A geoscience institute surveys slopes, tracks and fields with ground-penetrating radar. Walking the antenna along straight lines is slow, and on steep ground it is unsafe. The institute needs a tracked unmanned ground vehicle that follows a planned route by satellite positioning with the antenna close to the ground. It will build the vehicles for its own experiments, so its staff must be able to repair and rewire them.

The vehicle must take:
- a radar antenna, 300 × 300 × 140 mm and 5 kg, with four M6 threads on a 240 mm square underneath;
- two 152 mm satellite antennas with 5/8-11 UNC threads;
- an obstacle scanner with a 95 mm base and screws on a 78 mm square.

People work beside it. Stop buttons on the vehicle and a radio stop must halt it, and it must hold on a slope without power. A dead vehicle must still roll when pushed. The battery must come out from above without dismantling the enclosure.

| Need | Target or limit |
|---|---|
| Yearly volume | 10 |
| Length × width × height, ready to survey | 1,300 × 920 × 1,000 mm at most |
| Mass with radar antenna | 150 kg at most |
| Extra load carried with the antenna | 10 kg |
| Antenna underside above level ground | 80 mm at most, no metal beneath |
| Fixed ground clearance | 45 mm at least |
| Mean ground pressure | 10 kPa at most |
| Speed on the level | 0.75 m/s at least |
| Slope, up and down | 25° |
| Supply | 48 V, 1,700 W for drives and instruments |
| Level survey on one charge | 3 h |
| Distance between satellite antennas | 850 mm at least |
| Enclosure | IP54 |
| Build cost without survey instruments | €25,000 at most, tooling included |

**Design reasoning**

**What the ground asks of the drives**

1. **Load cases.** My group tally comes to 172 kg, so with 10 kg extra I size for 182 kg, or 1,785 N.
   - Climbing 25° with a rolling drag of 0.15 takes 1,785 × (0.423 + 0.136) = 997 N. At the track's 112 mm pitch radius that is 56 Nm per sprocket.
   - A pivot turn on level ground with friction of 0.7 takes 0.7 × 1,785 × 0.741 / (4 × 0.64) = 362 N per track, plus 134 N of drag, or about 55 Nm per sprocket.
   - Turning while climbing needs more than either, about 997 / 2 + 362 × 0.906 = 826 N on one track or 92 Nm, so the drives need a peak well above both.

2. **Tracks.** The end wheels are 741 mm apart. Tracks 140 mm wide give 1,785 / (2 × 0.14 × 0.741) = 8.6 kPa. Tracks 100 mm wide would give 12 kPa and miss the limit.

3. **Motors.** Each side has a 750 W, 2.4 Nm motor on a 40:1 reducer. At 85% efficiency that gives 80 Nm rated and 160 Nm peak. With fewer losses the peak could reach 4.8 × 40 = 192 Nm, over the reducer's 170 Nm, so the driver must be set to cap each motor at 4 Nm: 160 Nm at most, 136 Nm at 85%. At 3,000 rpm the sprocket turns at 75 rpm and moves 702 mm of track a turn, or 0.88 m/s.

**Fitting two drives and a radar between the tracks**

4. **Radar in the middle.** A towed antenna would leave under 1,000 mm of the permitted length for the crawler, and the track loop alone is 1,001 mm. So the antenna hangs between the cross tubes, the drives sit in a narrow hull behind it, and the equipment box spans both tracks.

5. **Upright motors.** A motor with brake and encoder is 190 mm long, and half the hull is 223 mm inside. Even at the full 920 mm width an in-line gearhead would have only 78 mm, too little for two stages and a coupling. Right-angle reducers let the motors stand up into the box.

6. **Shaft support.** The reducer hangs on the sprocket shaft and passes its torque to the hull side through four rubber buffers. The shaft therefore has only two rigid supports: a 6205 that locates it and a 6204 that floats in the outer arm. At peak torque with the whole weight on one sprocket, the 25 mm C45 shaft carries √(1,430² + 1,785²) = 2,287 N. At its keyed section it sees 2,287 × 77.5 × 55 / 132.5 / 1,252 = 59 MPa of bending and 160,000 / 2,786 = 57 MPa of torsion, or √(59² + 3 × 57²) = 115 MPa, before the track's preload. Normalised C45 yields at about 300 MPa; fatigue at the keyway, preload included, has still to be worked out.

**Keeping the antenna low and whole**

7. **Trailing sledge.** A fixed tray at this height would take every knock. The antenna lies in a polypropylene sledge that pivots on two pins at the front and rests on the rear cross tube. Its sole is 65 mm above ground, its nose slopes at 25°, and its middle can rise about 50 mm. Nylon screws keep metal out of the radar's window. The front cross tube is only 40 mm high, because a 70 mm one would foul the sledge's sides.

**Wheels that small-lot work can pay for**

8. **End wheels.** Nine rungs between two discs push the track's lugs. Milled in one, disc and rungs would need a 7.2 kg billet. A sand-cast A356 cage needs one simple pattern, which serves all 40 wheels a year, and the cost aim decides for it. Tenons on the rungs take the shear, and M5 screws only clamp.

9. **Tension.** The idler's fork slides 41 mm back, to let the lugs over the discs, and 12 mm forward for wear. An M16 screw sets it. Its hexagon and lock nut are reached through the open end of the rear cross tube.

10. **Road wheels.** Each side has one fixed wheel and two on a rocker that swings ±6°, or 8 mm at each wheel. Sprung arms would ride better, but they add parts and cost at under 1 m/s.

**A frame to weld and a box to unscrew**

11. **Chassis.** Beams of S235 plate, 6 mm thick at the sides and 3 mm on top, are welded to two cross tubes. Even with the full weight at 3 g hung from its middle, the rear tube alone would see 3 × 1,785 × 640 / 4 / 16,400 = 52 MPa, against 235 MPa at yield. The welds' fatigue needs its own sum before release.

12. **Box.** A moulded shell would need tooling that ten a year can't repay. Flat and bent 5052 sheet, 2 and 2.5 mm thick, screws to posts, and once the lid is off any wall comes off alone. The floor lies on rails and brackets, and the tray screws pass through it into them. A 324 × 264 mm hatch opening passes the 300 × 230 mm battery.

13. **Masts.** With the masts 140 mm in from the deck's ends, two along one side would stand 820 mm apart and miss the target. At opposite corners they are 940 mm apart. The scanner stands on the foredeck.

**Power, stopping and leads**

14. **Supply.** A 48 V, 40 Ah pack feeds the drives through a 60 A fuse, isolator and contactor. An isolated converter gives 24 V to a fused board. Two 750 W motors and a 200 W converter make 1,700 W, or 35 A before losses.

15. **Stopping.** Two buttons, the radio and a watchdog act on a two-channel stop controller. It drops the contactor, the driver's enable inputs and the brakes. Each 4 Nm brake holds 160 Nm through the reducer, and the slope asks 42 Nm. A knob under the rear hood pulls both brakes off by cable, so that the vehicle can be pushed. If it locked there, the vehicle would run off on a 25° slope with 755 N behind it, so the knob springs back when let go. One person holds it while another pushes, since the tracks' drag of 2 × 134 N is too much for one hand.

16. **Leads.** Power units lie on the right and signal units on the left. Split glands pass leads with their plugs on. The radar's lead has its own gland in the floor.

**Making**

- Chassis plates: laser-cut and welded in a jig. The bosses' threads and the dowel holes are finished after welding.
- Cages: sand-cast with draft on rungs and windows, then milled in one set-up.
- Shafts, hubs, housings, road wheels: turned.
- Hull sides, legs, brackets: laser-cut 12 mm 6061, tapped in their faces; hull sides and brackets also in their edges.
- Walls, lid, pan: laser-cut and bent; the walls' top flanges seat the lid's gasket.
- Rails: sawn slotted profile.
- Sledge: laser-cut PP, bent hot and welded.
- Bought: tracks, geared motors, bearings, battery, electronics, fans, hinges, latch.

**Assembly and service**

1. Weld and coat the chassis.
2. Fit adjusters, idler forks and road wheels.
3. Fit hull sides, front legs, sprockets and outer arms, then the geared motors from inside.
4. Add pan, rails, brackets and cross rails. Lever on the tracks and tension them.
5. Lower the floor on sealant. Fit trays, electronics, battery and leads.
6. Fill the corner panels' mitres with sealant and let it cure. Screw on the walls, then the lid with hatch, masts and scanner.
7. Hook the sledge over the rear tube from below and pin it. It comes off the same way with the box shut.

**Check against the brief**

| Target | Verdict |
|---|---|
| Volume | Met: no process needs dearer tooling than a casting pattern |
| Size | Met: 1,184 × 830 × 902 mm over leads, buttons and antennas |
| Mass | Missed: about 172 kg (tracks 20, chassis 27, wheels and forks 25, motors 18, hull and box 46, battery 18, sledge 7, electronics and masts 11), to be weighed. Before release 22 kg must come out, or the institute must accept what stays over the limit. |
| 10 kg extra | To be tested on the sledge's welds |
| Antenna height | Met: 71 mm, PP and nylon beneath |
| Clearance | Met: 52.8 mm under the hull's screw heads |
| Ground pressure | Met: 8.6 kPa mean |
| Speed | Met: 0.88 m/s at rated motor speed |
| 25° slope | Torque and brakes suffice: climbing asks 56 of 80 Nm, turning 92 of 136 Nm, holding 42 of 160 Nm; grip and tipping to be tested |
| Supply | To be tested: 35 A plus losses suits fuse, isolator, contactor and driver; the pack's continuous rating is still to be confirmed |
| 3 h | To be tested: 268 N × 0.88 m/s / 0.72 = 328 W for the drives and about 160 W for the rest give 1,920 / 488 = 3.9 h |
| Antenna distance | Met: 940 mm |
| IP54 | To be tested |
| Cost | Not costed; parts and tooling must be priced before release |
| Stops, pushing when dead | Provided; stops to be tested on blocks, pushing on the ground |
| Battery from above | Met: 12 mm clear at each end, 17 mm at each side and 7 mm at the fuse holders |
| Instrument mounts | Met: M6 on a 240 mm square, M5 on 78 mm, two 5/8-11 studs |
| Planned route | Receiver and computer are fitted; the software isn't shown and must be written |
| Repair, rewiring | Screwed walls and plugged leads allow both; a wiring diagram must be drawn |

**Weak spots**

- The hull hangs lower than the sledge. A stone that lifts the sledge on flat ground then meets the hull's chin, so the sledge saves the antenna but not the passage. The institute must still say whether its routes have such stones; if so, the hull has to sit higher, and so do the reducers in it, which reach down to 75 mm above ground.
- The brake chopper takes 8 A × 58 V = 464 W. With a full pack on a hard 25° descent, full speed would give 755 N × 0.88 m/s × 0.85 = 565 W. That can't hang on the planned route, so the computer reads the slope from the inertial unit and holds the speed to 0.6 m/s wherever the vehicle drives down more than 15°, forwards or backwards. Even if the reducers lost nothing, 25° then gives 755 N × 0.6 m/s = 453 W, and 15° at full speed 1,785 N × 0.259 × 0.88 m/s = 407 W. Whether the box sheds that heat has to be worked out.
- The fans breathe through filters, and the lid's seal depends on well-filled corner mitres.
- There are no springs, so the electronics feel the ground. Their shock ratings must be checked; the trays may need rubber mounts.
- The 22 kg due to come out before release are still in the model, which has the full mass of about 172 kg. Which pieces can lose them has to be worked out.

design.py (build123d, millimetres) builds the pieces and their assembly, and ends with product, the parts list, where each made piece names the folder of its shop programs. Its other words: bodies: what moves as one, the first standing still; joins: how the copies of a body hold; joints: a tree, each at 0 in the pose drawn; stops: copies that meet at the end of a range; couples: gears, screws, belts and cables; rolls: how it runs on the floor; cables: drawn only; order: each copy with the way it comes from, and how far; show: about six seconds of the product at work; along: threaded on before the wire is fixed; yearly: how many are made in a year; spec: the ratings, loads, sizes and flows of such a product; drives: what moves each axis; tools: tool points with their payload. Part 1 of 4:

FILE: design.py
"""Tracked ground-radar survey robot. x points forward, y to the left, z up. Sizes named *_Y count from the centre plane."""

import math

from build123d import *


RIGHT, LEFT = -1, 1
SIDES = {"right": RIGHT, "left": LEFT}
PITCH = {3: 0.5, 4: 0.7, 5: 0.8, 6: 1.0, 8: 1.25, 10: 1.5, 12: 1.75, 16: 2.0}
CLEAR = {3: 3.4, 4: 4.5, 5: 5.5, 6: 6.6, 8: 9.0, 10: 11.0, 12: 13.0, 16: 17.0}
CLINCH_HOLE = {4: 5.4, 5: 6.4}
WASHER = {5: (5.3, 15, 1.2), 6: (6.4, 18, 1.6), 8: (8.4, 24, 2), 12: (13, 24, 2.5), 16: (17, 30, 3)}  # ISO 7093 (to M8) and ISO 7089: bore, outside, thickness
BEARING = {6202: (15, 35, 11, 21.4), 6204: (20, 47, 14, 28.6), 6205: (25, 52, 15, 33.6)}  # bore, outside, width, inner ring
CLIP_GROOVE, CLIP_T = (23.9, 1.3), 1.2  # DIN 471 for a 25 mm shaft
PRESS, SLIP, SEAT, LEAD_IN = 0.06, 0.04, 0.01, 0.5  # a press fit, a slip fit, the grip of a bearing's journal or seat, and the chamfer that leads them in

# Tracks and end wheels
TRACK_Y, TRACK_W, TRACK_T, TRACK_SAG = 320, 140, 25, 7
TRACK_PITCH, TRACK_LUGS = 78, 28
GROOVE_W, GROOVE_DEPTH, BAR_PITCH = 7, 9, 28
LUG_BASE, LUG_TIP, LUG_H, LUG_W = 44, 20, 26, 50
WHEEL_R, CAGE_R, RUNGS, CAGE_GAP = 105, 96, 9, 56
DISC_T, WEB_T, RIM_R = 14, 10, 87
SPOKES, SPOKE_W, WINDOW_R, WINDOW_CORNER = 5, 36, 80, 6.5
RIM_SPOT = (10, 1.2)  # the spot face under each rim screw
HUB_D, SPIGOT_D = 84, 56
RUNG_D, RUNG_FILLET, DRAFT, POCKET_DRAFT = 17.5, 3, 1, 2
RUNG_TENON, TENON_PLAY, RUNG_THREAD = (11, 7), 0.3, 12
DOWEL_D, DOWEL_L, DOWEL_R, DOWEL_ANGLE, DOWEL_DEPTH, DOWEL_PLAY = 8, 70, 35, 72, 7.5, 0.1
AXLE_Z = WHEEL_R + TRACK_T
SPROCKET_X = -372
IDLER_X = SPROCKET_X + (TRACK_LUGS - RUNGS) * TRACK_PITCH / 2
SPROCKET_ANGLE, IDLER_ANGLE = 167, 26
HUB_HALF = CAGE_GAP / 2 + WEB_T

# Chassis
PLATE_T, THICK_T, COVER_T, WELD_GAP = 6, 8, 3, 0.2
BEAM_HALF = 64  # inside of the beam
INNER_Y, OUTER_Y = TRACK_Y - BEAM_HALF - PLATE_T, TRACK_Y + BEAM_HALF
BEAM_REAR, BEAM_FRONT, BEAM_BOTTOM, BEAM_TOP = -258, 340, 97, 188
NOTCH_X, NOTCH_Z = 265, 146
INNER_NOTCH_X, INNER_END_R = 311, 58
INNER_WINDOWS, INNER_WINDOW_H = [(-305, -265), (-8, 40), (92, 170)], 55
TUBE, TUBE_WALL, TUBE_R, REAR_TUBE_X = 70, 3, 6, -139
FRONT_TUBE_X, FRONT_TUBE_H, TUBE_VENT_D = 270, 40, 4
TUBE_Z = BEAM_TOP - TUBE / 2
DOUBLER_X, DOUBLER_BOTTOM, DOUBLER_NOTCH_X, DOUBLER_NOTCH_Z = (-205, -83), 117, (-185, -102), 135
BOSS_D, BOSS_L = 25, 15
HULL_BOSSES, KNEE_BOSSES, LEG_BOSSES = [(-215, 168), (-245, 125)], [(-66, 168), (-30, 168)], [(214, 168), (324, 168)]
ARM_H, ARM_HEAD_R, ARM_WINDOW_X, ARM_WINDOW = 66, 39, -303, (58, 26)
ARM_BOLTS = [(x, AXLE_Z + z) for x in (-243, -217) for z in (-22, 22)]
ARM_DOWELS, ARM_DOWEL_L, ARM_DOWEL_IN, ARM_DOWEL_PLAY = [(x, AXLE_Z) for x in (-245, -217)], 20, 5, 0.05
BEAM_PLUGS = [(-1, 180), (46, 180)]

# Sprocket shaft and its bearings
OUTER_HOUSING_D, OUTER_HOUSING_L, OUTER_BOLTS, CAP_D = 74, 24, 42, 24
PILOT_D, PILOT_L, BEARING_FLOAT = 46, 2, 2
HOUSING_D, NOSE_D, NOSE_L, HOUSING_PCD = 112, 70, 24, 92
SHAFT_D, COLLAR_D, SHAFT_END_Y = 25, 32, 142
KEY_W, KEY_H, KEY_L, KEY_SEAT, KEYWAY_TO = 8, 7, 56, 4, 15.8  # DIN 6885 for a 25 mm shaft
SEAL_W, SPACER_L, SPACER_D, COLLAR_PLAY = 7, 10, 28, 0.1
SPACER_FOOT = (36, 6)
OUTER_BEARING_Y = TRACK_Y + HUB_HALF + SPACER_L
CAP_Y = OUTER_BEARING_Y + BEARING[6204][2]
CAP_L = 15

# Idler fork and tensioner
CHEEK_H, CHEEK_HEAD_R = 45, 30
CHEEK_TAIL, SLIDE_PLAY = 234, 0.5
FORK_HALF = BEAM_HALF - SLIDE_PLAY - THICK_T
TENSION_Z, RANGE_OF_TENSION = 145, [-41, 12]  # run back, the idler lets the track's lugs over its discs; run forward, it takes up a worn track
CROSSHEAD_X, CROSSHEAD_T, CROSSHEAD_Z, CROSSHEAD_SCREWS = 245, 16, (108, 163), 24
BULKHEAD_X, BULKHEAD_BOTTOM = 181, 122
GUIDE_FRONT, GUIDE_TOP = 306, 172
ROD_D, ROD_L, ROD_SPIGOT, ROD_THREAD = 25, 80, 22, 24
ADJUSTER_L, ADJUSTER_THREAD = 294, 82  # M16, ahead of the shoulder
ADJUSTER_TAIL, TAIL_THREAD, ADJUSTER_HEX = 30, 19, (8, 12)  # M12, then a hexagon that the lock nut passes over
THRUST_W, LOCK_NUT_H = 40, 10.8
THRUST_X = REAR_TUBE_X + TUBE / 2
ADJUSTER_X = THRUST_X + THICK_T + WASHER[12][2]
LOCK_NUT_X = THRUST_X - TUBE_WALL - WASHER[12][2]
AXLE_HALF = 84
IDLER_AXLE_D, ROAD_AXLE_D, JOURNAL_SHORT = 26, 20, 2

# Road wheels
ROAD_R, SPOOL_D, TYRE_W, SPOOL_RECESS = 45, 72, 18, (56, 2)
SPOOL_FLANGE, BARB_D, BARB_W, TYRE_GRIP = (78, 2), 72.6, 3, 0.1
WAIST_D, SPOOL_BORE, SHIM_T = 32, 23, 0.5
ROAD_PLATE_HALF = BEAM_HALF - SHIM_T - THICK_T
ROAD_Z = TRACK_T + ROAD_R
TYRE_AT = CAGE_GAP / 2 + SPOOL_FLANGE[1]
SPOOL_HALF = TYRE_AT + TYRE_W
TAB_X, TAB_W, TAB_BOLTS = -177, 44, [(-190, 106), (-164, 106)]
PIVOT_X, PIVOT_Z, ROCKER_HALF, LOBE_R = 64, 115, 81, 21
ARCH = [(ROCKER_HALF - LOBE_R * math.tan(math.radians(25)), ROAD_Z - PIVOT_Z - LOBE_R, LOBE_R - 0.5), (31, -19, 55)]  # corners and radii under the rocker
ROCKER_SWING, EAR_X, EAR_R, ROCKER_WINDOW = 6, 40, 8, (64, 24, 36)  # the window's length, height and place over the pivot
PIN_D, PIN_PROUD, BUSH_D, BUSH_L, BUSH_FLANGE, BUSH_PLAY = 20, 0.5, 25, 8, (32, 2), 0.2

# Upper box
BOX_X, BOX_Y, FLOOR_Z, DECK_Z = 550, 395, 315, 555
SKIN_T, DECK_T, BEND_R = 2, 2.5, 3
LID_OVER, LID_SKIRT = BEND_R + DECK_T, 18
GASKET_T, GASKET_SQUEEZE, GASKET_W, HATCH_GASKET_W, LID_SPACER_D = 6, 2, 16, 8, 8  # soft closed-cell EPDM foam, 15 kPa as squeezed
WALL_TOP = DECK_Z - DECK_T - GASKET_T + GASKET_SQUEEZE
FLANGE_W, GASKET_INSET, MITRE_GAP = 24, 14, 1  # the walls' top flange, and the middle of the gasket on it
LID_SCREWS_X, LID_SCREWS_Y = (150, 450), 170
FLOOR_TOP = FLOOR_Z + DECK_T
SEAM_X, SEAM_Y, SEAM_GAP = 265, 280, 0.6
SEAM_ROWS, SEAM_PAIR = (347, 437, 527), 35
CLEAT_X, CLEAT_Z, CLEAT_PAIR = 452, 325, 28
POST_W, POST_T, POST_TOP, CLEAT_L, CLEAT_SECTION = 50, 10, 540, 44, 15
VENT_X, VENT, VENT_T, LOUVRES, REAR_VENT_Z, FRONT_VENT_Z = 440, 114, 12, 13, 475, 393
FAN, FAN_T, FAN_HOLES, FAN_BORE = 92, 25, 82.5, 88  # 92 mm fan
BOW_X, BOW_HALF, BOW_SECTION, BOW_SCREWS = 215, 365, 15, (-345, -115, 115, 345)

# Hull, knee brackets, legs and rails
HULL_Y, HULL_T, HULL_BOTTOM, KNEE_Z, RAKE = 235, 12, 55, 222, 18
HULL_FRONT, HULL_TOP = -178, 326
EDGE_SCREWS_Z, RAKE_SCREWS = (316, 303, 239), (30, 142)
STIFFENER_SCREWS = (-112, 0, 112)
STIFFENER, STIFFENER_HALF = (20, 12), HULL_Y - HULL_T - 1
BLANK_SCREW = (188, 132)
PAN_T, PAN_R, PAN_LIP, CHIN = 3, 4, 28, 85  # the chin is cut back at 45 degrees
PAN_SCREWS_X, PAN_SCREWS_Z = (-455, -370, -285), (215, 290)
LAP_X, LAP_SCREWS, SEALANT = (-493, -470), (-165, -55, 55, 165), 0.3  # the rear panel's foot on the pan
LEG_X, LEG_KNEE_Z, LEG_FOOT_X, LEG_BOTTOM = (217, 449), 245, 345, 150
LEG_HEEL = (200, 184)
BRACKET_X, BRACKET_Z, BRACE_FRONT = (-172, LEG_X[0] - 1), 280, 73  # the head's ends and underside, and where the 45 degree brace leaves it
BRACE_REAR, BRACE_FOOT_X = -20, (-84, -12)
BAY_NOTCH_X, BAY_STEP, BAY_NOSE_X = -72, (-16, 273), 4
BAY_BOTTOM, BAY_SCREWS = 200, [(-135, 305), (-44, 240), (-70, 214)]
RAIL, RAIL_FRONT, STRAP_BOTTOM, STRAP_BOLT_Z = 30, 455, 247, 267
HULL_BOLTS_X, LEG_BOLTS_X = (-515, -356, -197), (261, 314, 367, 420)
RAIL_Y, RAIL_Z = HULL_Y + PLATE_T + RAIL / 2, FLOOR_Z - RAIL / 2
SLOT_W, SLOT_LIP, SLOT_ROOM, SLOT_DEPTH, RAIL_CORE = 8.2, 2.2, 16.5, 9, 6.8  # 30 x 30 profile, slot 8
CROSS_RAIL_X, FLOOR_SCREWS_X = 100, (-520, -400, -280)
HULL_SOLE = HULL_BOTTOM + PAN_T
RAKE_L = (KNEE_Z - HULL_SOLE) / math.cos(math.radians(RAKE))

# Geared motor: 40:1 right-angle reducer under an 80 mm servo motor
RATIO, MOTOR_NM, MOTOR_RPM, EFFICIENCY = 40, 2.4, 3000, 0.85
GEAR_W, GEAR_L, GEAR_BELOW, GEAR_ABOVE = 104, 90, 55, 85
GEAR_FLANGE, GEAR_BOLTS = (164, 104, 10), (132, 72)
BUFFER_D, BUFFER_COLLAR, BUFFER_CORE = 20, (24, 2), 12  # the rubber buffers that take its torque
MOTOR_W, MOTOR_L, MOTOR_FLANGE_T, MOTOR_PCD, MOTOR_SPIGOT, MOTOR_SHAFT = 80, 120, 8, 90, (70, 3), (19, 35)
BRAKE_D, BRAKE_L, ENCODER_D, ENCODER_L = 74, 42, 58, 28
HULL_INSIDE = HULL_Y - HULL_T
GEAR_Y = HULL_INSIDE - BUFFER_COLLAR[1]
MOTOR_Y, MOTOR_Z = GEAR_Y - GEAR_L / 2, AXLE_Z + GEAR_ABOVE

# Radar, in a sledge that trails from the front legs and rides up over stones
RADAR, RADAR_H, RADAR_X, RADAR_SCREWS = 300, 140, 78, 240
RADAR_PLUG, RADAR_GLAND = (200, 110, 14), (385, 110)  # where the lead leaves the plug, over the antenna's top, and where it passes the floor
SLEDGE_HALF, SLEDGE_Z, SLEDGE_TAIL, SLEDGE_KNEE, SLEDGE_R = 210, 65, -82, 238, 30
RAMP, RAMP_L, SLEDGE_PIVOT, SLEDGE_LIFT = 25, 190, (385, 212), 9
RUNNER_T, RUNNER_TOP, RUNNER_NECK, HORN_R, FINGER = 12, 118, (322, 134), 22, (-124, 206)
SLEDGE_PIN_D, SLEDGE_PIN_HEAD, SLEDGE_PLAY, SLEDGE_END_PLAY = 20, (30, 2), 0.5, 0.8  # the end play at each pin
RADAR_Z = SLEDGE_Z + PLATE_T

# Hood and control panel
HOOD_HALF, HOOD_TOP, HOOD_BOTTOM, PANE_T, CHEEK_T = 165, 505, 385, 4, 5
HOOD_HINGE_Y, HOOD_HINGE_W, HOOD_HINGE_PAIR, HOOD_LEAF, HOOD_KNUCKLE, HOOD_LEAF_T = 114, 42, 24, 19, 7, 1.5
HOOD_AXIS = (-BOX_X - 8, HOOD_TOP + 4)
HOOD_SLOPE = 17
HOOD_L = (HOOD_AXIS[1] - HOOD_BOTTOM) / math.cos(math.radians(HOOD_SLOPE))
HOOD_SCREW_AT = 13
FRAME_SCREWS = [(s * 174, z) for s in (-1, 1) for z in (407, 443, 479)] + [(s * 115, 375) for s in (-1, 1)]
FRAME_HALF, FRAME_Z, OPENING_HALF, OPENING_Z = 184, (365, 531), 156, (392, 497)
PANEL_SCREWS = [(y, z) for y in (-165, 0, 165) for z in (383, 506)]
ISOLATOR_AT = (45, 428)
RESET_AT, CHARGE_AT, COAX_AT, RELEASE_AT = (-40, 428), (118, 428), (-115, 428), (0, 472)
SWITCH_HOLE, ISOLATOR_HOLE = 22, 48
STOP_X, STOP_Z = -337, 480  # one stop button on the left side, one in the middle of the front
PANEL_X = -BOX_X + SKIN_T + HULL_T

# Deck
MAST_AT, MAST_D, MAST_WALL, MAST_L, FOOT, FOOT_T, FOOT_SCREWS = (410, 230), 25, 2, 277, 85, 8, 64
BACKER, BACKER_R = 190, 30
PLUG_L, STUD_COLLAR, STUD_L, STUD_D, STUD_PITCH = 25, 5, 16, 15.875, 25.4 / 11  # 5/8-11 UNC survey thread
STUD_RELIEF = (12.6, 4.5)
ANTENNA_D, ANTENNA_BASE_H, ANTENNA_DOME_H, ANTENNA_JACK = 152, 31, 26, 33
WHIP_AT, WHIP_H = (-83, 335), 76
LIDAR_X, LIDAR_BASE, LIDAR_SCREWS, RISER = 455, 95, 78, 102
LIDAR_D, LIDAR_BASE_H, LIDAR_FINS_H, LIDAR_WINDOW_H, LIDAR_CAP_H = 72, 16, 29, 25, 20
LID_GLAND, LID_COAX, GLAND_D, GLAND_H, GLAND_L, COAX_HOLE = (385, 58), (480, 74), 20, 6, 18, 12.3
HATCH_X, HATCH_Y, HATCH_LAP = 175, 145, 13
HATCH_Z = DECK_Z + GASKET_T - GASKET_SQUEEZE
HINGE_X, HINGE_W, HINGE_PAIR, HINGE_KNUCKLE, HINGE_SCREWS, HATCH_OPEN = 122, 44, 26, 13, (-19, 27), 110
HINGE_AXIS = (-HATCH_Y - 7, DECK_Z + 12)
LATCH_Y, LATCH_D = 112, 20
LATCH_SQUARE, CAM_L, CAM_W, CAM_T, CAM_LAND, CAM_RAMP = 8, 33, 36, 4, 1.7, 12
HATCH_BOW_Y, HATCH_BOW_L = 66, 300

# Equipment in the box
BATTERY, BATTERY_STRAP, BATTERY_LIP = (300, 230, 185), (30, 260), 28
BATTERY_PAD, BATTERY_Z = (50, 220), FLOOR_TOP + DECK_T + GASKET_T - GASKET_SQUEEZE
PILLAR_Y, PILLAR_FLATS, PILLAR_STUD = 122, 10, 13  # within the hatch's opening
BATTERY_TOP = BATTERY_Z + BATTERY[2]
PILLAR_H = BATTERY_TOP - FLOOR_TOP - DECK_T
TRAY_X, TRAY_Y, TRAY_RAIL_X, TRAY_BRACKET_X = (-172, 455), (160, 365), 442, (-159, 193)
TRAY_WINDOWS = {RIGHT: ((410, -262), (40, 170)), LEFT: ((195, 308), (76, 80))}
TRAY_TOP = FLOOR_TOP + PLATE_T
EAR, EAR_T, PLUG_H = 14, 3, 14
UNITS = {  # place on the trays, size of the case, and sockets on its top
    "Motor driver": ((-50, -262), (160, 140, 42), {"motor R": (-62, -50), "motor L": (-62, -20), "encoder R": (-62, 20), "encoder L": (-62, 48),
                                                    "plus": (62, -55), "minus": (62, -33), "return": (62, -11), "bus": (62, 11), "enable": (62, 33), "CAN": (62, 55)}),
    "Contactor": ((105, -312), (60, 60, 62), {"in": (16, 16), "out": (-16, 16), "tap": (16, -16), "coil": (-16, -16)}),
    "Stop controller": ((122, -205), (100, 80, 60), {"brake R": (-36, 24), "brake L": (-12, 24), "left stop": (12, 24), "radio": (36, 24), "reset": (-36, 0), "release": (-12, 0),
                                                      "charge": (12, 0), "watchdog": (36, 0), "driver": (-36, -24), "contactor": (-12, -24), "front stop": (12, -24), "power": (36, -24)}),
    "Brake chopper": ((290, -205), (150, 60, 60), {"bus": (-58, -12), "thermal switch": (-58, 12)}),
    "Converter": ((290, -305), (150, 100, 40), {"plus": (-58, -25), "minus": (-58, 25), "out": (58, 0)}),
    "Radar controller": ((-62, 262), (150, 150, 60), {"antenna": (55, -50), "power": (55, -10), "LAN": (55, 40)}),
    "Receiver": ((92, 208), (76, 80, 35), {"rear": (-24, -22), "front": (24, -22), "power": (24, 22), "data": (-24, 22)}),
    "Radio": ((92, 315), (76, 76, 30), {"whip L": (-24, 22), "whip R": (-24, -20), "power": (24, -20), "LAN": (24, 22), "stop": (0, 0)}),
    "Inertial unit": ((195, 200), (40, 40, 22), {"USB": (0, 0)}),
    "Computer": ((335, 262), (160, 170, 65), {"IMU": (-64, -66), "receiver": (-64, -22), "radar": (-64, 22), "radio": (-64, 66), "CAN": (64, -66), "power": (64, -22), "lidar": (64, 22), "watchdog": (64, 66)}),
}
BOARD_X, BOARD, BOARD_CORNER, BOARD_T, STANDOFF_L = 310, (100, 180), 3, 1.6, 12
BOARD_HOLES = [(x, y) for x in (-44, 44) for y in (-84, 84)] + [(0, -30), (0, 30)]
BOARD_ROW, SOCKET_PITCH, SOCKET_H = 38, 5.08, 22
BOARD_SOCKETS = {  # row, and place along it
    "24 V in": (1, -66), "fan FR": (1, -42), "fan FL": (1, -18), "computer": (1, 14), "radio": (1, 54),
    "stop controller": (-1, -51), "fan RR": (-1, 17), "fan RL": (-1, 34), "radar": (-1, 51), "receiver": (-1, 68),
}
BOARD_Z = FLOOR_Z + STANDOFF_L

LOW = (Align.CENTER, Align.CENTER, Align.MIN)
HIGH = (Align.CENTER, Align.CENTER, Align.MAX)
UP, DOWN, AHEAD, BACK = (0, 0, 1), (0, 0, -1), (1, 0, 0), (-1, 0, 0)


# ---------------------------------------------------------------- features

def sin(angle):
    return math.sin(math.radians(angle))


def cos(angle):
    return math.cos(math.radians(angle))


def tan(angle):
    return math.tan(math.radians(angle))


def corners(w, h=None, at=(0, 0)):
    """The four corners of a rectangle."""
    return [(at[0] + a * w / 2, at[1] + b * (h or w) / 2) for a in (-1, 1) for b in (-1, 1)]


def outline(*points, plane=Plane.XY):
    """A face through points (x, y) or (x, y, corner radius)."""
    if sum(a[0] * b[1] - b[0] * a[1] for a, b in zip(points, points[1:] + points[:1])) < 0:
        points = points[::-1]
    with BuildSketch(plane) as shape:
        Polygon(*[p[:2] for p in points], align=None)
        for x, y, *radius in points:
            if radius:
                fillet(shape.vertices().sort_by_distance((x, y, 0))[0], radius[0])
    return shape.sketch


def half_section(*points):
    """The section of a round piece through points (diameter, z) or (diameter, z, chamfer)."""
    with BuildSketch(Plane.XZ) as shape:
        Polygon(*[(p[0] / 2, p[1]) for p in points], align=None)
        for d, z, *size in points:
            if size:
                chamfer(shape.vertices().sort_by_distance((d / 2, z, 0))[0], size[0])
    return shape.sketch


def facing(at, way, x=None):
    """The place whose z axis points that way."""
    return Plane(at, z_dir=way, x_dir=x or (AHEAD if abs(way[0]) < 0.5 else (0, 1, 0))).location


def holes(d, points):
    """Through holes along z."""
    with Locations(*points):
        Hole(d / 2)


def drilled(d, depth, places):
    """Flat-ended holes, from each place against its z axis."""
    with Locations(*places):
        Cylinder(d / 2, depth, align=HIGH, mode=Mode.SUBTRACT)


def tap_drill_depth(m, depth):
    return depth + 3 * PITCH[m]


def tapped(m, depth, places):
    """Blind metric threads, from each place against its z axis, with the tap drill's run-on and point."""
    core, end = m - PITCH[m], tap_drill_depth(m, depth)
    section = half_section((0, 0), (m, 0), (m, -depth), (core, -depth), (core, -end), (0, -end - 0.3 * core))
    with Locations(*places):
        add(Solid.revolve(section.face(), 360, Axis.Z), mode=Mode.SUBTRACT)


def countersunk(m, places):
    """Through holes with the seat of an ISO 10642 head."""
    with Locations(*places):
        CounterSinkHole(CLEAR[m] / 2, 1.12 * m, counter_sink_angle=90)


def raked(along, inward=0):
    """(x, z) on the raked rear of the hull, so far down from the knee and so far inside its skin."""
    return -BOX_X + along * sin(RAKE) + inward * cos(RAKE), KNEE_Z - along * cos(RAKE) + inward * sin(RAKE)


RAKE_OUT = (-cos(RAKE), 0, -sin(RAKE))
HOUSING_BOLTS = corners(HOUSING_PCD * cos(45))


# ---------------------------------------------------------------- welded chassis (flat plates: x forward, y up)

def tube_notch(x):
    """Corners of the notch that takes a cross tube, from front to rear."""
    half, bottom = TUBE / 2 + WELD_GAP, BEAM_TOP - TUBE - WELD_GAP
    return [(x + half, BEAM_TOP), (x + half, bottom, 3), (x - half, bottom, 3), (x - half, BEAM_TOP)]


def make_outer_plate():
    with BuildPart() as plate:
        extrude(outline((BEAM_REAR, BEAM_BOTTOM, 3), (NOTCH_X, BEAM_BOTTOM, 2), (NOTCH_X, NOTCH_Z, 4), (BEAM_FRONT, NOTCH_Z, 2),
                        (BEAM_FRONT, BEAM_TOP, 4), *tube_notch(REAR_TUBE_X), (BEAM_REAR, BEAM_TOP, 3)), PLATE_T)
        holes(CLEAR[8], ARM_BOLTS + TAB_BOLTS)
        holes(PIN_D + 0.2, [(PIVOT_X, PIVOT_Z)])
        holes(DOWEL_D, ARM_DOWELS)
        holes(5, BEAM_PLUGS)
    return plate.part


def make_inner_plate():
    """Runs on past the beam to carry the inner bearing housing"""
    low, rear = BEAM_TOP - 2 * INNER_END_R, SPROCKET_X - INNER_END_R
    with BuildPart() as plate:
        extrude(outline((rear, low, INNER_END_R - 8), (SPROCKET_X + INNER_END_R, low, 20), (BEAM_REAR, BEAM_BOTTOM, 20), (INNER_NOTCH_X, BEAM_BOTTOM, 2),
                        (INNER_NOTCH_X, NOTCH_Z, 4), (BEAM_FRONT, NOTCH_Z, 2), (BEAM_FRONT, BEAM_TOP, 4), *tube_notch(REAR_TUBE_X),
                        (rear, BEAM_TOP, INNER_END_R - 8)), PLATE_T)
        with BuildSketch():
            for x0, x1 in INNER_WINDOWS:
                with Locations(((x0 + x1) / 2, (BEAM_BOTTOM + BEAM_TOP) / 2)):
                    RectangleRounded(x1 - x0, INNER_WINDOW_H, 15)
        extrude(amount=PLATE_T, mode=Mode.SUBTRACT)
        holes(NOSE_D + 0.3, [(SPROCKET_X, AXLE_Z)])
        holes(CLEAR[8], TAB_BOLTS + [(SPROCKET_X + x, AXLE_Z + z) for x, z in HOUSING_BOLTS])
        holes(CLEAR[12], [(PIVOT_X, PIVOT_Z)])
    return plate.part


def make_top_plate():
    with BuildPart() as plate:
        with Locations((THRUST_X, 0)):
            Box(BULKHEAD_X + PLATE_T - THRUST_X, 2 * BEAM_HALF, COVER_T, align=(Align.MIN, Align.CENTER, Align.MIN))
    return plate.part


def make_tail_plate():
    with BuildPart() as plate:
        Box(REAR_TUBE_X - TUBE / 2 - BEAM_REAR - 4, 2 * BEAM_HALF, COVER_T, align=(Align.MAX, Align.CENTER, Align.MIN))
    return plate.part


def make_doubler():
    (x0, x1), (n0, n1) = DOUBLER_X, DOUBLER_NOTCH_X
    with BuildPart() as plate:
        extrude(outline((x0, DOUBLER_BOTTOM, 2), (x1, DOUBLER_BOTTOM, 5), (x1, BEAM_TOP, 3), (n1, BEAM_TOP, 1), (n1, DOUBLER_NOTCH_Z, 3),
                        (n0, DOUBLER_NOTCH_Z, 3), (n0, BEAM_TOP, 1), (x0, BEAM_TOP, 2)), PLATE_T)
    return plate.part


def make_nut_plate():
    """Welded inside the outer plate, it takes the drive arm's bolts and dowels"""
    (x0, z0), (x1, z1), edge = min(ARM_BOLTS), max(ARM_BOLTS), 11
    with BuildPart() as plate:
        extrude(outline((x0 - edge, z0 - edge, 3), (x1 + edge, z0 - edge, 3), (x1 + edge, z1 + edge, 3), (x0 - edge, z1 + edge, 3)), THICK_T)
        holes(8, ARM_BOLTS)
        holes(DOWEL_D, ARM_DOWELS)
    return plate.part


def make_bulkhead():
    """Ties the front of the beam, and stops the push rod's circlip"""
    with BuildPart() as plate:
        with Locations((0, BULKHEAD_BOTTOM)):
            Box(2 * BEAM_HALF, BEAM_TOP - COVER_T - BULKHEAD_BOTTOM, PLATE_T, align=(Align.CENTER, Align.MIN, Align.MIN))
        holes(ROD_D + 2 * SLIDE_PLAY, [(0, TENSION_Z)])
    return plate.part


def make_thrust_plate():
    """Leads the track's tension from the adjuster's shoulder into the top and bottom of the rear tube"""
    with BuildPart() as plate:
        with BuildSketch():
            with Locations((0, TUBE_Z)):
                RectangleRounded(THRUST_W, TUBE - 2 * TUBE_R, 3)
        extrude(amount=THICK_T)
        holes(12.5, [(0, TENSION_Z)])
    return plate.part


def make_fork_guide():
    """A fork cheek slides between its two legs, and stops on its back"""
    back, stop, half = BULKHEAD_X + PLATE_T, CHEEK_TAIL + RANGE_OF_TENSION[0], CHEEK_H / 2 + SLIDE_PLAY
    with BuildPart() as plate:
        extrude(outline((back, BEAM_BOTTOM), (NOTCH_X, BEAM_BOTTOM), (NOTCH_X, AXLE_Z - half, 2), (stop, AXLE_Z - half, 2),
                        (stop, AXLE_Z + half, 2), (GUIDE_FRONT, AXLE_Z + half, 3), (GUIDE_FRONT, GUIDE_TOP, 3), (back, GUIDE_TOP)), THICK_T)
    return plate.part


def cross_tube(half, height):
    with BuildPart() as tube:
        with BuildSketch(Plane.XZ):
            RectangleRounded(TUBE, height, TUBE_R)
            RectangleRounded(TUBE - 2 * TUBE_WALL, height - 2 * TUBE_WALL, TUBE_R - TUBE_WALL, mode=Mode.SUBTRACT)
        extrude(amount=half, both=True)
    return tube.part


ADJUSTER_HOLES = [(TUBE / 2, s * TRACK_Y, TENSION_Z - TUBE_Z) for s in (-1, 1)]


def make_rear_tube():
    """Each adjuster ends inside it, where a spanner reaches it through the open end."""
    with BuildPart() as tube:
        add(cross_tube(OUTER_Y + PLATE_T, TUBE))
        drilled(CLEAR[12], TUBE_WALL, [facing(at, AHEAD) for at in ADJUSTER_HOLES])
    return tube.part


TUBE_VENT = (0, 0, -FRONT_TUBE_H / 2)


def make_front_tube():
    """Flat, to let the radar's sledge pass under it. The inner plates close both its ends, so a hole in its underside vents and drains it"""
    with BuildPart() as tube:
        add(cross_tube(INNER_Y, FRONT_TUBE_H))
        drilled(TUBE_VENT_D, TUBE_WALL, [facing(TUBE_VENT, DOWN)])
    return tube.part


def make_boss():
    """Welded to the inner plate, it carries a hull side, a knee bracket or a leg"""
    with BuildPart() as boss:
        revolve(half_section((10, 0), (BOSS_D, 0), (BOSS_D, BOSS_L, LEAD_IN), (10, BOSS_L)), Axis.Z)
    return boss.part


# ---------------------------------------------------------------- end wheels and sprocket shaft

def spoke_window():
    """The window between two spokes, about the x axis."""
    half = 180 / SPOKES
    apex = SPOKE_W / 2 / sin(half)
    with BuildSketch() as window:
        Polygon((apex, 0), (apex + WHEEL_R * cos(half), -WHEEL_R * sin(half)), (apex + WHEEL_R * cos(half), WHEEL_R * sin(half)), align=None)
        Circle(WINDOW_R, mode=Mode.INTERSECT)
        fillet(window.vertices(), WINDOW_CORNER)
    return window.sketch


DOWELS = [(DOWEL_R * cos(a), DOWEL_R * sin(a)) for a in (-DOWEL_ANGLE, DOWEL_ANGLE)]
CAGE = [(CAGE_R * cos(360 * k / RUNGS), CAGE_R * sin(360 * k / RUNGS)) for k in range(RUNGS)]


def make_wheel_disc():
    """The outer side of an end wheel. The tenons of the cage's rungs enter its flat face, z = 0."""
    d, length = RUNG_TENON
    with BuildPart() as disc:
        revolve(half_section((SPIGOT_D, 0, LEAD_IN), (2 * WHEEL_R, 0, 1), (2 * WHEEL_R, DISC_T, 1), (2 * RIM_R, DISC_T),
                             (2 * RIM_R - 4, WEB_T), (SPIGOT_D, WEB_T)), Axis.Z)
        with BuildSketch():
            with PolarLocations(0, SPOKES, 180 / SPOKES):
                add(spoke_window())
        extrude(amount=DISC_T, mode=Mode.SUBTRACT)
        holes(CLEAR[5], CAGE)
        drilled(*RIM_SPOT, [Pos(x, y, DISC_T) for x, y in CAGE])
        drilled(d + TENON_PLAY, length + TENON_PLAY, [facing((x, y, 0), DOWN) for x, y in CAGE])
        drilled(DOWEL_D + DOWEL_PLAY, DOWEL_DEPTH, [facing((x, y, 0), DOWN) for x, y in DOWELS])
    return disc.part


def cast_window():
    """A window between two spokes, with its draft from the parting, z = 0."""
    with BuildPart() as window:
        extrude(spoke_window(), DISC_T, taper=-POCKET_DRAFT, both=True)
    return window.part


CAST_RIM = [(RIM_R, DISC_T), (RIM_R - 2, WEB_T, RUNG_FILLET)]  # (radius, z), from the rim's face down to the web
CLAMP_HOLES = [(CAGE_R * cos(a), CAGE_R * sin(a)) for a in (60, 180, 300)]  # between the rungs; they hold the casting on the mill


def rung(length, *end):
    """Tapers from its root, z = 0, where a fillet blends it into the disc; end: the section of what follows."""
    foot, tip = RUNG_D / 2 + RUNG_FILLET + 1, RUNG_D / 2 - length * tan(DRAFT)
    section = [(0, 1), (foot, 1), (foot, 0), (RUNG_D / 2, 0, RUNG_FILLET), (tip, -length), *end]
    with BuildPart() as bar:
        revolve(outline(*section, (0, section[-1][1]), plane=Plane.XZ), Axis.Z)
    return bar.part


def make_wheel_cage():
    """The inner side of an end wheel, cast in one with the nine rungs that mesh with the track's lugs."""
    bore, r, end = SPIGOT_D / 2, RUNG_TENON[0] / 2, -CAGE_GAP - RUNG_TENON[1]
    with BuildPart() as cage:
        with Locations(*CAGE):
            add(rung(CAGE_GAP, (r, -CAGE_GAP), (r, end + LEAD_IN), (r - LEAD_IN, end)))
        Cylinder(WHEEL_R, -2 * end + 2, mode=Mode.INTERSECT)
        revolve(outline((bore, LEAD_IN), (bore + LEAD_IN, 0), (WHEEL_R, 0), (WHEEL_R, DISC_T - 1), (WHEEL_R - 1, DISC_T), *CAST_RIM, (bore, WEB_T), plane=Plane.XZ), Axis.Z)
        with PolarLocations(0, SPOKES, 180 / SPOKES):
            add(cast_window(), mode=Mode.SUBTRACT)
        holes(DOWEL_D + DOWEL_PLAY, DOWELS)
        holes(CLEAR[6], CLAMP_HOLES)
        tapped(5, RUNG_THREAD, [facing((x, y, end), DOWN) for x, y in CAGE])
    return cage.part


def hub_outside():
    d = SPIGOT_D + PRESS
    return [(d, -HUB_HALF, LEAD_IN), (d, -CAGE_GAP / 2), (HUB_D, -CAGE_GAP / 2, LEAD_IN), (HUB_D, CAGE_GAP / 2, LEAD_IN), (d, CAGE_GAP / 2), (d, HUB_HALF, LEAD_IN)]


def make_drive_hub():
    """Keyed to the shaft, and dowelled to cage and disc"""
    with BuildPart() as hub:
        revolve(half_section(*hub_outside(), (SHAFT_D, HUB_HALF, LEAD_IN), (SHAFT_D, -HUB_HALF, LEAD_IN)), Axis.Z)
        Box(KEYWAY_TO, KEY_W, 2 * HUB_HALF, align=(Align.MIN, Align.CENTER, Align.CENTER), mode=Mode.SUBTRACT)
        holes(DOWEL_D, DOWELS)
    return hub.part


IDLER_SEAT = HUB_HALF - BEARING[6204][2]
BEARING_RELIEF = 7  # a housing's shoulder is so much smaller than the seat


def make_idler_hub():
    """Seats for two 6204 bearings. Cage and disc close them as they are pressed on, so they are sized last, bored in the assembled wheel"""
    seat = BEARING[6204][1] - SEAT
    with BuildPart() as hub:
        revolve(half_section(*hub_outside(), (seat, HUB_HALF, LEAD_IN), (seat, IDLER_SEAT), (seat - BEARING_RELIEF, IDLER_SEAT),
                             (seat - BEARING_RELIEF, -IDLER_SEAT), (seat, -IDLER_SEAT), (seat, -HUB_HALF, LEAD_IN)), Axis.Z)
    return hub.part


SHAFT_CLIP = HULL_Y - TRACK_Y
SHAFT_COLLAR = (SHAFT_CLIP + BEARING[6205][2], -HUB_HALF)
SHAFT_ENDS = (SHAFT_END_Y - TRACK_Y, CAP_Y - TRACK_Y - 0.5)
SHAFT_KEYS = (MOTOR_Y - TRACK_Y, 0)
SHAFT_THREAD = 20


def make_drive_shaft():
    """Carries the reducer; the 6205 locates it between circlip and collar, and the 6204 floats; z = 0 at the middle of the track"""
    slip, large, small, (root, width) = SHAFT_D - SLIP, SHAFT_D + SEAT, BEARING[6204][0] + SEAT, CLIP_GROOVE
    with BuildPart() as shaft:
        revolve(half_section((0, SHAFT_ENDS[0]), (slip, SHAFT_ENDS[0], 1), (slip, SHAFT_CLIP - 4), (large, SHAFT_CLIP - 3), (large, SHAFT_CLIP - width), (root, SHAFT_CLIP - width),
                             (root, SHAFT_CLIP), (large, SHAFT_CLIP), (large, SHAFT_COLLAR[0]), (COLLAR_D, SHAFT_COLLAR[0], 1),
                             (COLLAR_D, SHAFT_COLLAR[1]), (slip, SHAFT_COLLAR[1]), (slip, HUB_HALF - 1, LEAD_IN), (small, HUB_HALF - 1),
                             (small, SHAFT_ENDS[1], LEAD_IN), (0, SHAFT_ENDS[1])), Axis.Z)
        with BuildSketch(Plane.YZ.offset(SHAFT_D / 2 - KEY_SEAT)):
            with Locations(*[(0, z) for z in SHAFT_KEYS]):
                SlotOverall(KEY_L, KEY_W, rotation=90)
        extrude(amount=KEY_H, mode=Mode.SUBTRACT)
        tapped(8, SHAFT_THREAD, [Pos(0, 0, SHAFT_ENDS[1])])
    return shaft.part


SEAL_Y = INNER_Y + NOSE_L - SEAL_W - 1


def make_inner_housing():
    """Holds the 6205 between its shoulder and the hull side, and the lip seal in its nose"""
    seat, width, seal, end = BEARING[6205][1] - SEAT, BEARING[6205][2], SEAL_Y - HULL_Y, BOSS_L + NOSE_L
    with BuildPart() as housing:
        revolve(half_section((seat, 0, LEAD_IN), (HOUSING_D, 0, LEAD_IN), (HOUSING_D, BOSS_L, LEAD_IN), (NOSE_D, BOSS_L), (NOSE_D, end, 1), (seat, end, 1),
                             (seat, seal), (seat - BEARING_RELIEF, seal), (seat - BEARING_RELIEF, width), (seat, width)), Axis.Z)
        holes(CLEAR[8], HOUSING_BOLTS)
    return housing.part


OUTER_THREAD = 14


def make_outer_housing():
    """Centred in the drive arm by its pilot; the 6204's outer ring can slide in it either way; z = 0 on the arm."""
    seat, shoulder, pilot = BEARING[6204][1] + SEAT, OUTER_Y + PLATE_T - CAP_Y - BEARING_FLOAT, PILOT_D - SLIP
    with BuildPart() as housing:
        revolve(half_section((seat - BEARING_RELIEF, -PILOT_L), (pilot, -PILOT_L, LEAD_IN), (pilot, 0), (OUTER_HOUSING_D, 0), (OUTER_HOUSING_D, OUTER_HOUSING_L, 1),
                             (seat, OUTER_HOUSING_L, LEAD_IN), (seat, shoulder), (seat - BEARING_RELIEF, shoulder)), Axis.Z)
        tapped(6, OUTER_THREAD, [facing((x, y, 0), DOWN) for x, y in corners(OUTER_BOLTS)])
    return housing.part


def make_drive_arm():
    """Its back, z = 0, has the seats for the housing's pilot and for two dowels."""
    with BuildPart() as arm:
        with BuildSketch():
            with Locations((SPROCKET_X, AXLE_Z)):
                Circle(ARM_HEAD_R)
                Rectangle(DOUBLER_X[0] - 1 - SPROCKET_X, ARM_H, align=(Align.MIN, Align.CENTER))
            with Locations((ARM_WINDOW_X, AXLE_Z)):
                RectangleRounded(*ARM_WINDOW, 4, mode=Mode.SUBTRACT)
        extrude(amount=THICK_T)
        holes(CAP_D + 2, [(SPROCKET_X, AXLE_Z)])
        holes(CLEAR[6], corners(OUTER_BOLTS, at=(SPROCKET_X, AXLE_Z)))
        holes(CLEAR[8], ARM_BOLTS)
        drilled(PILOT_D, PILOT_L + LEAD_IN, [facing((SPROCKET_X, AXLE_Z, 0), DOWN)])
        drilled(DOWEL_D + ARM_DOWEL_PLAY, ARM_DOWEL_IN + LEAD_IN, [facing((x, z, 0), DOWN) for x, z in ARM_DOWELS])
    return arm.part


def collar(bore, d, length):
    with BuildPart() as ring:
        revolve(half_section((bore + COLLAR_PLAY, 0), (d, 0), (d, length, LEAD_IN), (bore + COLLAR_PLAY, length)), Axis.Z)
    return ring.part


def make_shaft_spacer():
    """Broad against the aluminium hub, narrow against the bearing's inner ring"""
    bore, (d, length) = BEARING[6204][0] + COLLAR_PLAY, SPACER_FOOT
    with BuildPart() as ring:
        revolve(half_section((bore, 0), (d, 0), (d, length), (SPACER_D, length), (SPACER_D, SPACER_L, LEAD_IN), (bore, SPACER_L)), Axis.Z)
    return ring.part


def make_end_cap():
    """Clamps bearing, spacer and hub against the shaft's collar."""
    with BuildPart() as cap:
        revolve(half_section((0, 0), (CAP_D, 0), (CAP_D, CAP_L, LEAD_IN), (0, CAP_L)), Axis.Z)
        countersunk(8, [Pos(0, 0, CAP_L)])
    return cap.part


# ---------------------------------------------------------------- idler fork and road wheels

CHEEK_SCREWS = [(CROSSHEAD_X + CROSSHEAD_T / 2, AXLE_Z + s * CROSSHEAD_SCREWS / 2) for s in (-1, 1)]
CROSSHEAD_THREAD = 15


def make_fork_cheek():
    with BuildPart() as cheek:
        with BuildSketch() as shape:
            with Locations((IDLER_X, AXLE_Z)):
                Circle(CHEEK_HEAD_R)
                Rectangle(IDLER_X - CHEEK_TAIL, CHEEK_H, align=(Align.MAX, Align.CENTER))
            fillet(shape.vertices().group_by(Axis.X)[0], 3)
        extrude(amount=THICK_T)
        holes(BEARING[6204][0] + 0.2, [(IDLER_X, AXLE_Z)])
        countersunk(8, [Pos(x, z, THICK_T) for x, z in CHEEK_SCREWS])
    return cheek.part


def make_crosshead():
    """Joins the cheeks and takes the push rod; z as in the robot"""
    with BuildPart() as bar:
        with Locations((0, 0, CROSSHEAD_Z[0])):
            Box(CROSSHEAD_T, 2 * FORK_HALF, CROSSHEAD_Z[1] - CROSSHEAD_Z[0], align=LOW)
        drilled(ROD_SPIGOT, CROSSHEAD_T, [facing((CROSSHEAD_T / 2, 0, TENSION_Z), AHEAD)])
        tapped(8, CROSSHEAD_THREAD, [facing((0, s * FORK_HALF, z), (0, s, 0)) for s in (-1, 1) for _, z in CHEEK_SCREWS])
    return bar.part


ROD_CLIP = BULKHEAD_X - RANGE_OF_TENSION[1] - CROSSHEAD_X


def make_push_rod():
    """The adjuster's nut, packed with grease and pressed into the crosshead; z = 0 on its shoulder"""
    spigot, (root, width) = ROD_SPIGOT + PRESS, CLIP_GROOVE
    with BuildPart() as rod:
        revolve(half_section((16, -ROD_L), (ROD_D, -ROD_L, LEAD_IN), (ROD_D, ROD_CLIP - width), (root, ROD_CLIP - width), (root, ROD_CLIP), (ROD_D, ROD_CLIP), (ROD_D, 0),
                             (spigot, 0), (spigot, CROSSHEAD_T, LEAD_IN), (CLEAR[16], CROSSHEAD_T), (CLEAR[16], ROD_THREAD - ROD_L), (16, ROD_THREAD - ROD_L)), Axis.Z)
    return rod.part


def make_adjuster():
    """The tension screw; z = 0 on the shoulder that pushes on the thrust plate, where the lock nut clamps it"""
    flats, length = ADJUSTER_HEX
    with BuildPart() as screw:
        revolve(half_section((0, -ADJUSTER_TAIL), (12, -ADJUSTER_TAIL, 1.5), (12, 0), (16, 0), (16, ADJUSTER_L, 1.5), (0, ADJUSTER_L)), Axis.Z)
        with BuildSketch(Plane.XY.offset(-ADJUSTER_TAIL - length)):
            RegularPolygon(flats / 2, 6, major_radius=False)
        extrude(amount=length + ADJUSTER_TAIL)
    return screw.part


def axle(body, shoulder, journal, journal_end, thread):
    """A fixed axle: a body between the bearings, a journal and a thread at each end."""
    end = [(body, shoulder), (journal + SEAT, shoulder), (journal + SEAT, journal_end, LEAD_IN), (thread, journal_end), (thread, AXLE_HALF, 1.2), (0, AXLE_HALF)]
    with BuildPart() as pin:
        revolve(half_section(*end, *[(d, -z, *c) for d, z, *c in end[::-1]]), Axis.Z)
    return pin.part


IDLER_JOURNAL_END = FORK_HALF + THICK_T - JOURNAL_SHORT
ROAD_JOURNAL_END = ROAD_PLATE_HALF + PLATE_T - JOURNAL_SHORT
ROAD_SEAT = SPOOL_HALF - SPOOL_RECESS[1] - BEARING[6202][2]


def make_idler_axle():
    return axle(IDLER_AXLE_D, IDLER_SEAT, BEARING[6204][0], IDLER_JOURNAL_END, 16)


def make_idler_collar():
    return collar(BEARING[6204][0], SPACER_D, FORK_HALF - HUB_HALF)


def make_road_axle():
    return axle(ROAD_AXLE_D, ROAD_SEAT, BEARING[6202][0], ROAD_JOURNAL_END, 12)


def make_road_collar():
    return collar(BEARING[6202][0], ROAD_AXLE_D, ROAD_PLATE_HALF - SPOOL_HALF + SPOOL_RECESS[1])


def make_road_spool():
    """Two drums that hold their tyres between a flange and a barb, with a waist that lets the track's lugs pass."""
    seat, face = BEARING[6202][1] - SEAT, SPOOL_HALF - SPOOL_RECESS[1]
    end = [(WAIST_D, CAGE_GAP / 2), (SPOOL_FLANGE[0], CAGE_GAP / 2), (SPOOL_FLANGE[0], TYRE_AT), (SPOOL_D, TYRE_AT), (SPOOL_D, SPOOL_HALF - BARB_W),
           (BARB_D, SPOOL_HALF - BARB_W), (BARB_D, SPOOL_HALF - 2), (SPOOL_D - 1, SPOOL_HALF), (SPOOL_RECESS[0], SPOOL_HALF), (SPOOL_RECESS[0], face),
           (seat, face, LEAD_IN), (seat, ROAD_SEAT), (seat - 5, ROAD_SEAT), (seat - 5, ROAD_SEAT - 1), (SPOOL_BORE, ROAD_SEAT - 1)]
    with BuildPart() as spool:
        revolve(half_section(*end, *[(d, -z, *c) for d, z, *c in end[::-1]]), Axis.Z)
    return spool.part


def make_road_tyre():
    bore, step = SPOOL_D - TYRE_GRIP, TYRE_W - BARB_W - 0.2
    with BuildPart() as tyre:
        revolve(half_section((bore, 0, LEAD_IN), (2 * ROAD_R, 0, 1.5), (2 * ROAD_R, TYRE_W, 1.5), (BARB_D + 0.4, TYRE_W), (BARB_D + 0.4, step), (bore, step)), Axis.Z)
    return tyre.part


def make_roller_tab():
    with BuildPart() as tab:
        with BuildSketch():
            with Locations((TAB_X, ROAD_Z)):
                Circle(TAB_W / 2)
                Rectangle(TAB_W, BEAM_TOP - TUBE - 1 - ROAD_Z, align=(Align.CENTER, Align.MIN))
        extrude(amount=THICK_T)
        holes(BEARING[6202][0] + 0.2, [(TAB_X, ROAD_Z)])
        holes(8, TAB_BOLTS)
    return tab.part


def make_tab_shim():
    """Slid in beside a tab once the wheel is in place; picked from 0.2, 0.5 and 1 mm to fill what the welded beam leaves"""
    top = BEAM_TOP - TUBE - 1
    with BuildPart() as shim:
        with BuildSketch():
            with Locations((TAB_X, top)):
                RectangleRounded(TAB_W, top - BEAM_BOTTOM + 3, 2, align=(Align.CENTER, Align.MAX))
        extrude(amount=SHIM_T)
        holes(CLEAR[8], TAB_BOLTS)
    return shim.part

def make_rocker_plate():
    """About its pivot. Each of the two ears at the top meets the beam's top plate at one end of the swing."""
    drop, ear = ROAD_Z - PIVOT_Z, (BEAM_TOP - COVER_T - PIVOT_Z - EAR_R - EAR_X * sin(ROCKER_SWING)) / cos(ROCKER_SWING)
    with BuildPart() as plate:
        with BuildSketch():
            with Locations((-ROCKER_HALF, drop), (ROCKER_HALF, drop)):
                Circle(LOBE_R)
            with Locations((-EAR_X, ear), (EAR_X, ear)):
                Circle(EAR_R)
            add(outline((-ROCKER_HALF, drop - LOBE_R), (-ROCKER_HALF, drop + LOBE_R), (-EAR_X - EAR_R, 0, 30), (-EAR_X - EAR_R, ear), (EAR_X + EAR_R, ear),
                        (EAR_X + EAR_R, 0, 30), (ROCKER_HALF, drop + LOBE_R), (ROCKER_HALF, drop - LOBE_R),
                        *[(s * x, z, r) for s, row in ((1, ARCH), (-1, ARCH[::-1])) for x, z, r in row]))
            with Locations((0, ROCKER_WINDOW[2])):
                RectangleRounded(*ROCKER_WINDOW[:2], 10, mode=Mode.SUBTRACT)
        extrude(amount=PLATE_T)
        holes(BUSH_D, [(0, 0)])
        holes(BEARING[6202][0], [(-ROCKER_HALF, drop), (ROCKER_HALF, drop)])
    return plate.part


def make_rocker_bush():
    """Runs dry on the stainless pin; z = 0 under the flange"""
    bore, d = PIN_D + BUSH_PLAY, BUSH_D + PRESS
    with BuildPart() as bush:
        revolve(half_section((bore, -BUSH_L, LEAD_IN), (d, -BUSH_L, LEAD_IN), (d, 0), (BUSH_FLANGE[0], 0), BUSH_FLANGE, (bore, BUSH_FLANGE[1])), Axis.Z)
    return bush.part


PIN_THREAD, PIN_ENDS = 26, (-BEAM_HALF, BEAM_HALF + PLATE_T + PIN_PROUD)


def make_rocker_pin():
    """Pushed in through the outer plate and bolted to the inner one, so the beam's width doesn't matter"""
    d, (inner, outer) = PIN_D - 2 * SLIP, PIN_ENDS
    with BuildPart() as pin:
        revolve(half_section((0, inner), (d, inner, LEAD_IN), (d, outer, LEAD_IN), (0, outer)), Axis.Z)
        tapped(12, PIN_THREAD, [facing((0, 0, inner), DOWN), Pos(0, 0, outer)])
    return pin.part


# ---------------------------------------------------------------- hull, knee brackets, legs and rails

EDGE_Y, EDGE_THREAD = HULL_Y - HULL_T / 2, 10
GEAR_SCREWS = corners(*GEAR_BOLTS)
HULL_EDGE_SCREWS = {  # (x, z) on the hull side's edge, and the way out
    "rear": [((-BOX_X + SKIN_T, z), BACK) for z in EDGE_SCREWS_Z] + [(raked(u, SKIN_T), RAKE_OUT) for u in RAKE_SCREWS],
    "pan": [((x, HULL_SOLE), DOWN) for x in PAN_SCREWS_X] + [((HULL_FRONT - CHIN / 2, HULL_SOLE + CHIN / 2), (sin(45), 0, -cos(45)))] + [((HULL_FRONT, z), AHEAD) for z in PAN_SCREWS_Z],
}
LAP_HOLES = [(sum(LAP_X) / 2, y) for y in LAP_SCREWS]
LIP_X = HULL_FRONT + PAN_T - PAN_LIP
LIP_HOLES = [(LIP_X + 10, y) for y in LAP_SCREWS]
INNER_KNEE = (-BOX_X + SKIN_T, KNEE_Z + SKIN_T * tan(RAKE / 2))


def heel(z):
    """(x, z) on the inside of the raked rear panel."""
    return raked((KNEE_Z - z + SKIN_T * sin(RAKE)) / cos(RAKE), SKIN_T)


def strap_holes(xs):
    return [(x, z) for x in xs for z in (STRAP_BOLT_Z, RAIL_Z)]


def hull_side_threads():
    return strap_holes(HULL_BOLTS_X) + [(SPROCKET_X + x, AXLE_Z + z) for x, z in HOUSING_BOLTS + GEAR_SCREWS]


def make_hull_side():
    """Takes the geared motor's torque; the rear panel and the pan are screwed to its edges. Its chin leaves the first road wheel's bolts free."""
    step, lap = LAP_X[1] + 1, HULL_SOLE + SKIN_T + SEALANT
    with BuildPart() as plate:
        extrude(outline((INNER_KNEE[0], HULL_TOP), (*INNER_KNEE, 10), (*heel(lap), BEND_R), (step, lap), (step, HULL_SOLE), (HULL_FRONT - CHIN, HULL_SOLE, PAN_R + 1),
                        (HULL_FRONT, HULL_SOLE + CHIN, PAN_R + 1), (HULL_FRONT, HULL_TOP, 3)), HULL_T)
        holes(BEARING[6205][1] - BEARING_RELIEF, [(SPROCKET_X, AXLE_Z)])
        holes(CLEAR[10], HULL_BOSSES)
        holes(8, hull_side_threads())
        tapped(4, EDGE_THREAD, [facing((x, z, HULL_T / 2), (way[0], way[2], 0), UP) for row in HULL_EDGE_SCREWS.values() for (x, z), way in row])
    return plate.part


def make_front_leg():
    """Straddles the front cross tube, and carries the front rail and the radar's sledge."""
    a, b, top = FRONT_TUBE_X - TUBE / 2 - 1, FRONT_TUBE_X + TUBE / 2 + 1, BEAM_TOP + 1
    with BuildPart() as plate:
        extrude(outline((LEG_HEEL[0], LEG_BOTTOM, 3), (a, LEG_BOTTOM, 3), (a, top, 4), (b, top, 4), (b, LEG_BOTTOM, 3), (LEG_FOOT_X, LEG_BOTTOM, 10),
                        (LEG_X[1], LEG_KNEE_Z, 10), (LEG_X[1], FLOOR_Z), (LEG_X[0], FLOOR_Z), (LEG_X[0], LEG_HEEL[1] + LEG_X[0] - LEG_HEEL[0], 10), (*LEG_HEEL, 10)), HULL_T)
        holes(CLEAR[10], LEG_BOSSES)
        holes(8, strap_holes(LEG_BOLTS_X) + [SLEDGE_PIVOT])
    return plate.part


CROSS_RAIL_SCREWS, BRACKET_THREAD = [(s * CROSS_RAIL_X, RAIL_Z) for s in (-1, 1)], 14


def make_knee_bracket():
    """Its head bridges the bay between hull and leg, and carries the trays and the battery's cross rails; its brace stands on the beam."""
    (x0, x1), (rear, front) = BRACKET_X, BRACE_FOOT_X
    with BuildPart() as plate:
        extrude(outline((x0, FLOOR_Z), (x0, BRACKET_Z, 3), (BRACE_REAR, BRACKET_Z, 10), (rear, BRACKET_Z - BRACE_REAR + rear, 10), (rear, LEG_BOTTOM, 6), (front, LEG_BOTTOM, 6),
                        (front, BRACKET_Z - BRACE_FRONT + front, 10), (BRACE_FRONT, BRACKET_Z, 6), (x1, BRACKET_Z), (x1, FLOOR_Z)), HULL_T)
        holes(CLEAR[10], KNEE_BOSSES)
        holes(CLEAR[8], CROSS_RAIL_SCREWS)
        holes(4, BAY_SCREWS)
        tapped(6, BRACKET_THREAD, [facing((x, FLOOR_Z, HULL_T / 2), (0, 1, 0), UP) for x in TRAY_BRACKET_X])
    return plate.part


def make_bay_guard():
    """Carries the hull's side on to the brace, and keeps what the sprocket throws up out of the radar's bay."""
    rear, (step, low) = HULL_FRONT + 1, BAY_STEP
    with BuildPart() as guard:
        extrude(outline((rear, FLOOR_Z, 2), (rear, BAY_BOTTOM, 5), (BAY_NOSE_X - low + BAY_BOTTOM, BAY_BOTTOM, 5), (BAY_NOSE_X, low, 1), (step, low, 2),
                        (step, BRACKET_Z, 2), (BAY_NOTCH_X, BRACKET_Z, 3), (BAY_NOTCH_X, FLOOR_Z, 2)), SKIN_T)
        holes(CLEAR[4], BAY_SCREWS)
        holes(CLEAR[8], CROSS_RAIL_SCREWS[:1])
    return guard.part


def rail_strap(x0, x1, bolts):
    with BuildPart() as strap:
        extrude(outline((x0, STRAP_BOTTOM, 3), (x1, STRAP_BOTTOM, 3), (x1, FLOOR_Z), (x0, FLOOR_Z)), PLATE_T)
        holes(CLEAR[8], strap_holes(bolts))
    return strap.part


def make_hull_strap():
    return rail_strap(-BOX_X + SKIN_T, HULL_FRONT, HULL_BOLTS_X)


def make_leg_strap():
    return rail_strap(*LEG_X, LEG_BOLTS_X)


def rail_outline():
    """The corners of the slotted profile."""
    h, lip, floor = RAIL / 2, RAIL / 2 - SLOT_LIP, RAIL / 2 - SLOT_DEPTH
    half = [(h - 1, h), (SLOT_W / 2, h), (SLOT_W / 2, lip), (SLOT_ROOM / 2, lip), (SLOT_ROOM / 2, floor + 4.6), (SLOT_ROOM / 2 - 4.6, floor)]
    side = half + [(-u, v) for u, v in half[::-1]]
    return [(round(u * cos(a) - v * sin(a), 3), round(u * sin(a) + v * cos(a), 3)) for a in (0, 90, 180, 270) for u, v in side]


RAIL_X, FRONT_RAIL_X, CORE_THREAD = (-BOX_X + SKIN_T, HULL_FRONT), (LEG_X[0], RAIL_FRONT), 24


def side_rail(x0, x1, bolts):
    with BuildPart() as rail:
        with BuildSketch(Plane.YZ.offset(x0)):
            Polygon(*rail_outline(), align=None)
            Circle(RAIL_CORE / 2, mode=Mode.SUBTRACT)
        extrude(amount=x1 - x0)
        drilled(CLEAR[8], RAIL, [facing((x, RAIL / 2, 0), (0, 1, 0)) for x in bolts])
    return rail.part


def make_rail():
    return side_rail(*RAIL_X, HULL_BOLTS_X)


def make_front_rail():
    return side_rail(*FRONT_RAIL_X, LEG_BOLTS_X)


def make_cross_rail():
    """Lies under the battery, between the knee brackets"""
    with BuildPart() as rail:
        with BuildSketch(Plane.YZ):
            Polygon(*rail_outline(), align=None)
            Circle(RAIL_CORE / 2, mode=Mode.SUBTRACT)
        extrude(amount=HULL_INSIDE, both=True)
        drilled(8, CORE_THREAD, [facing((s * HULL_INSIDE, 0, 0), (s, 0, 0)) for s in (-1, 1)])
    return rail.part
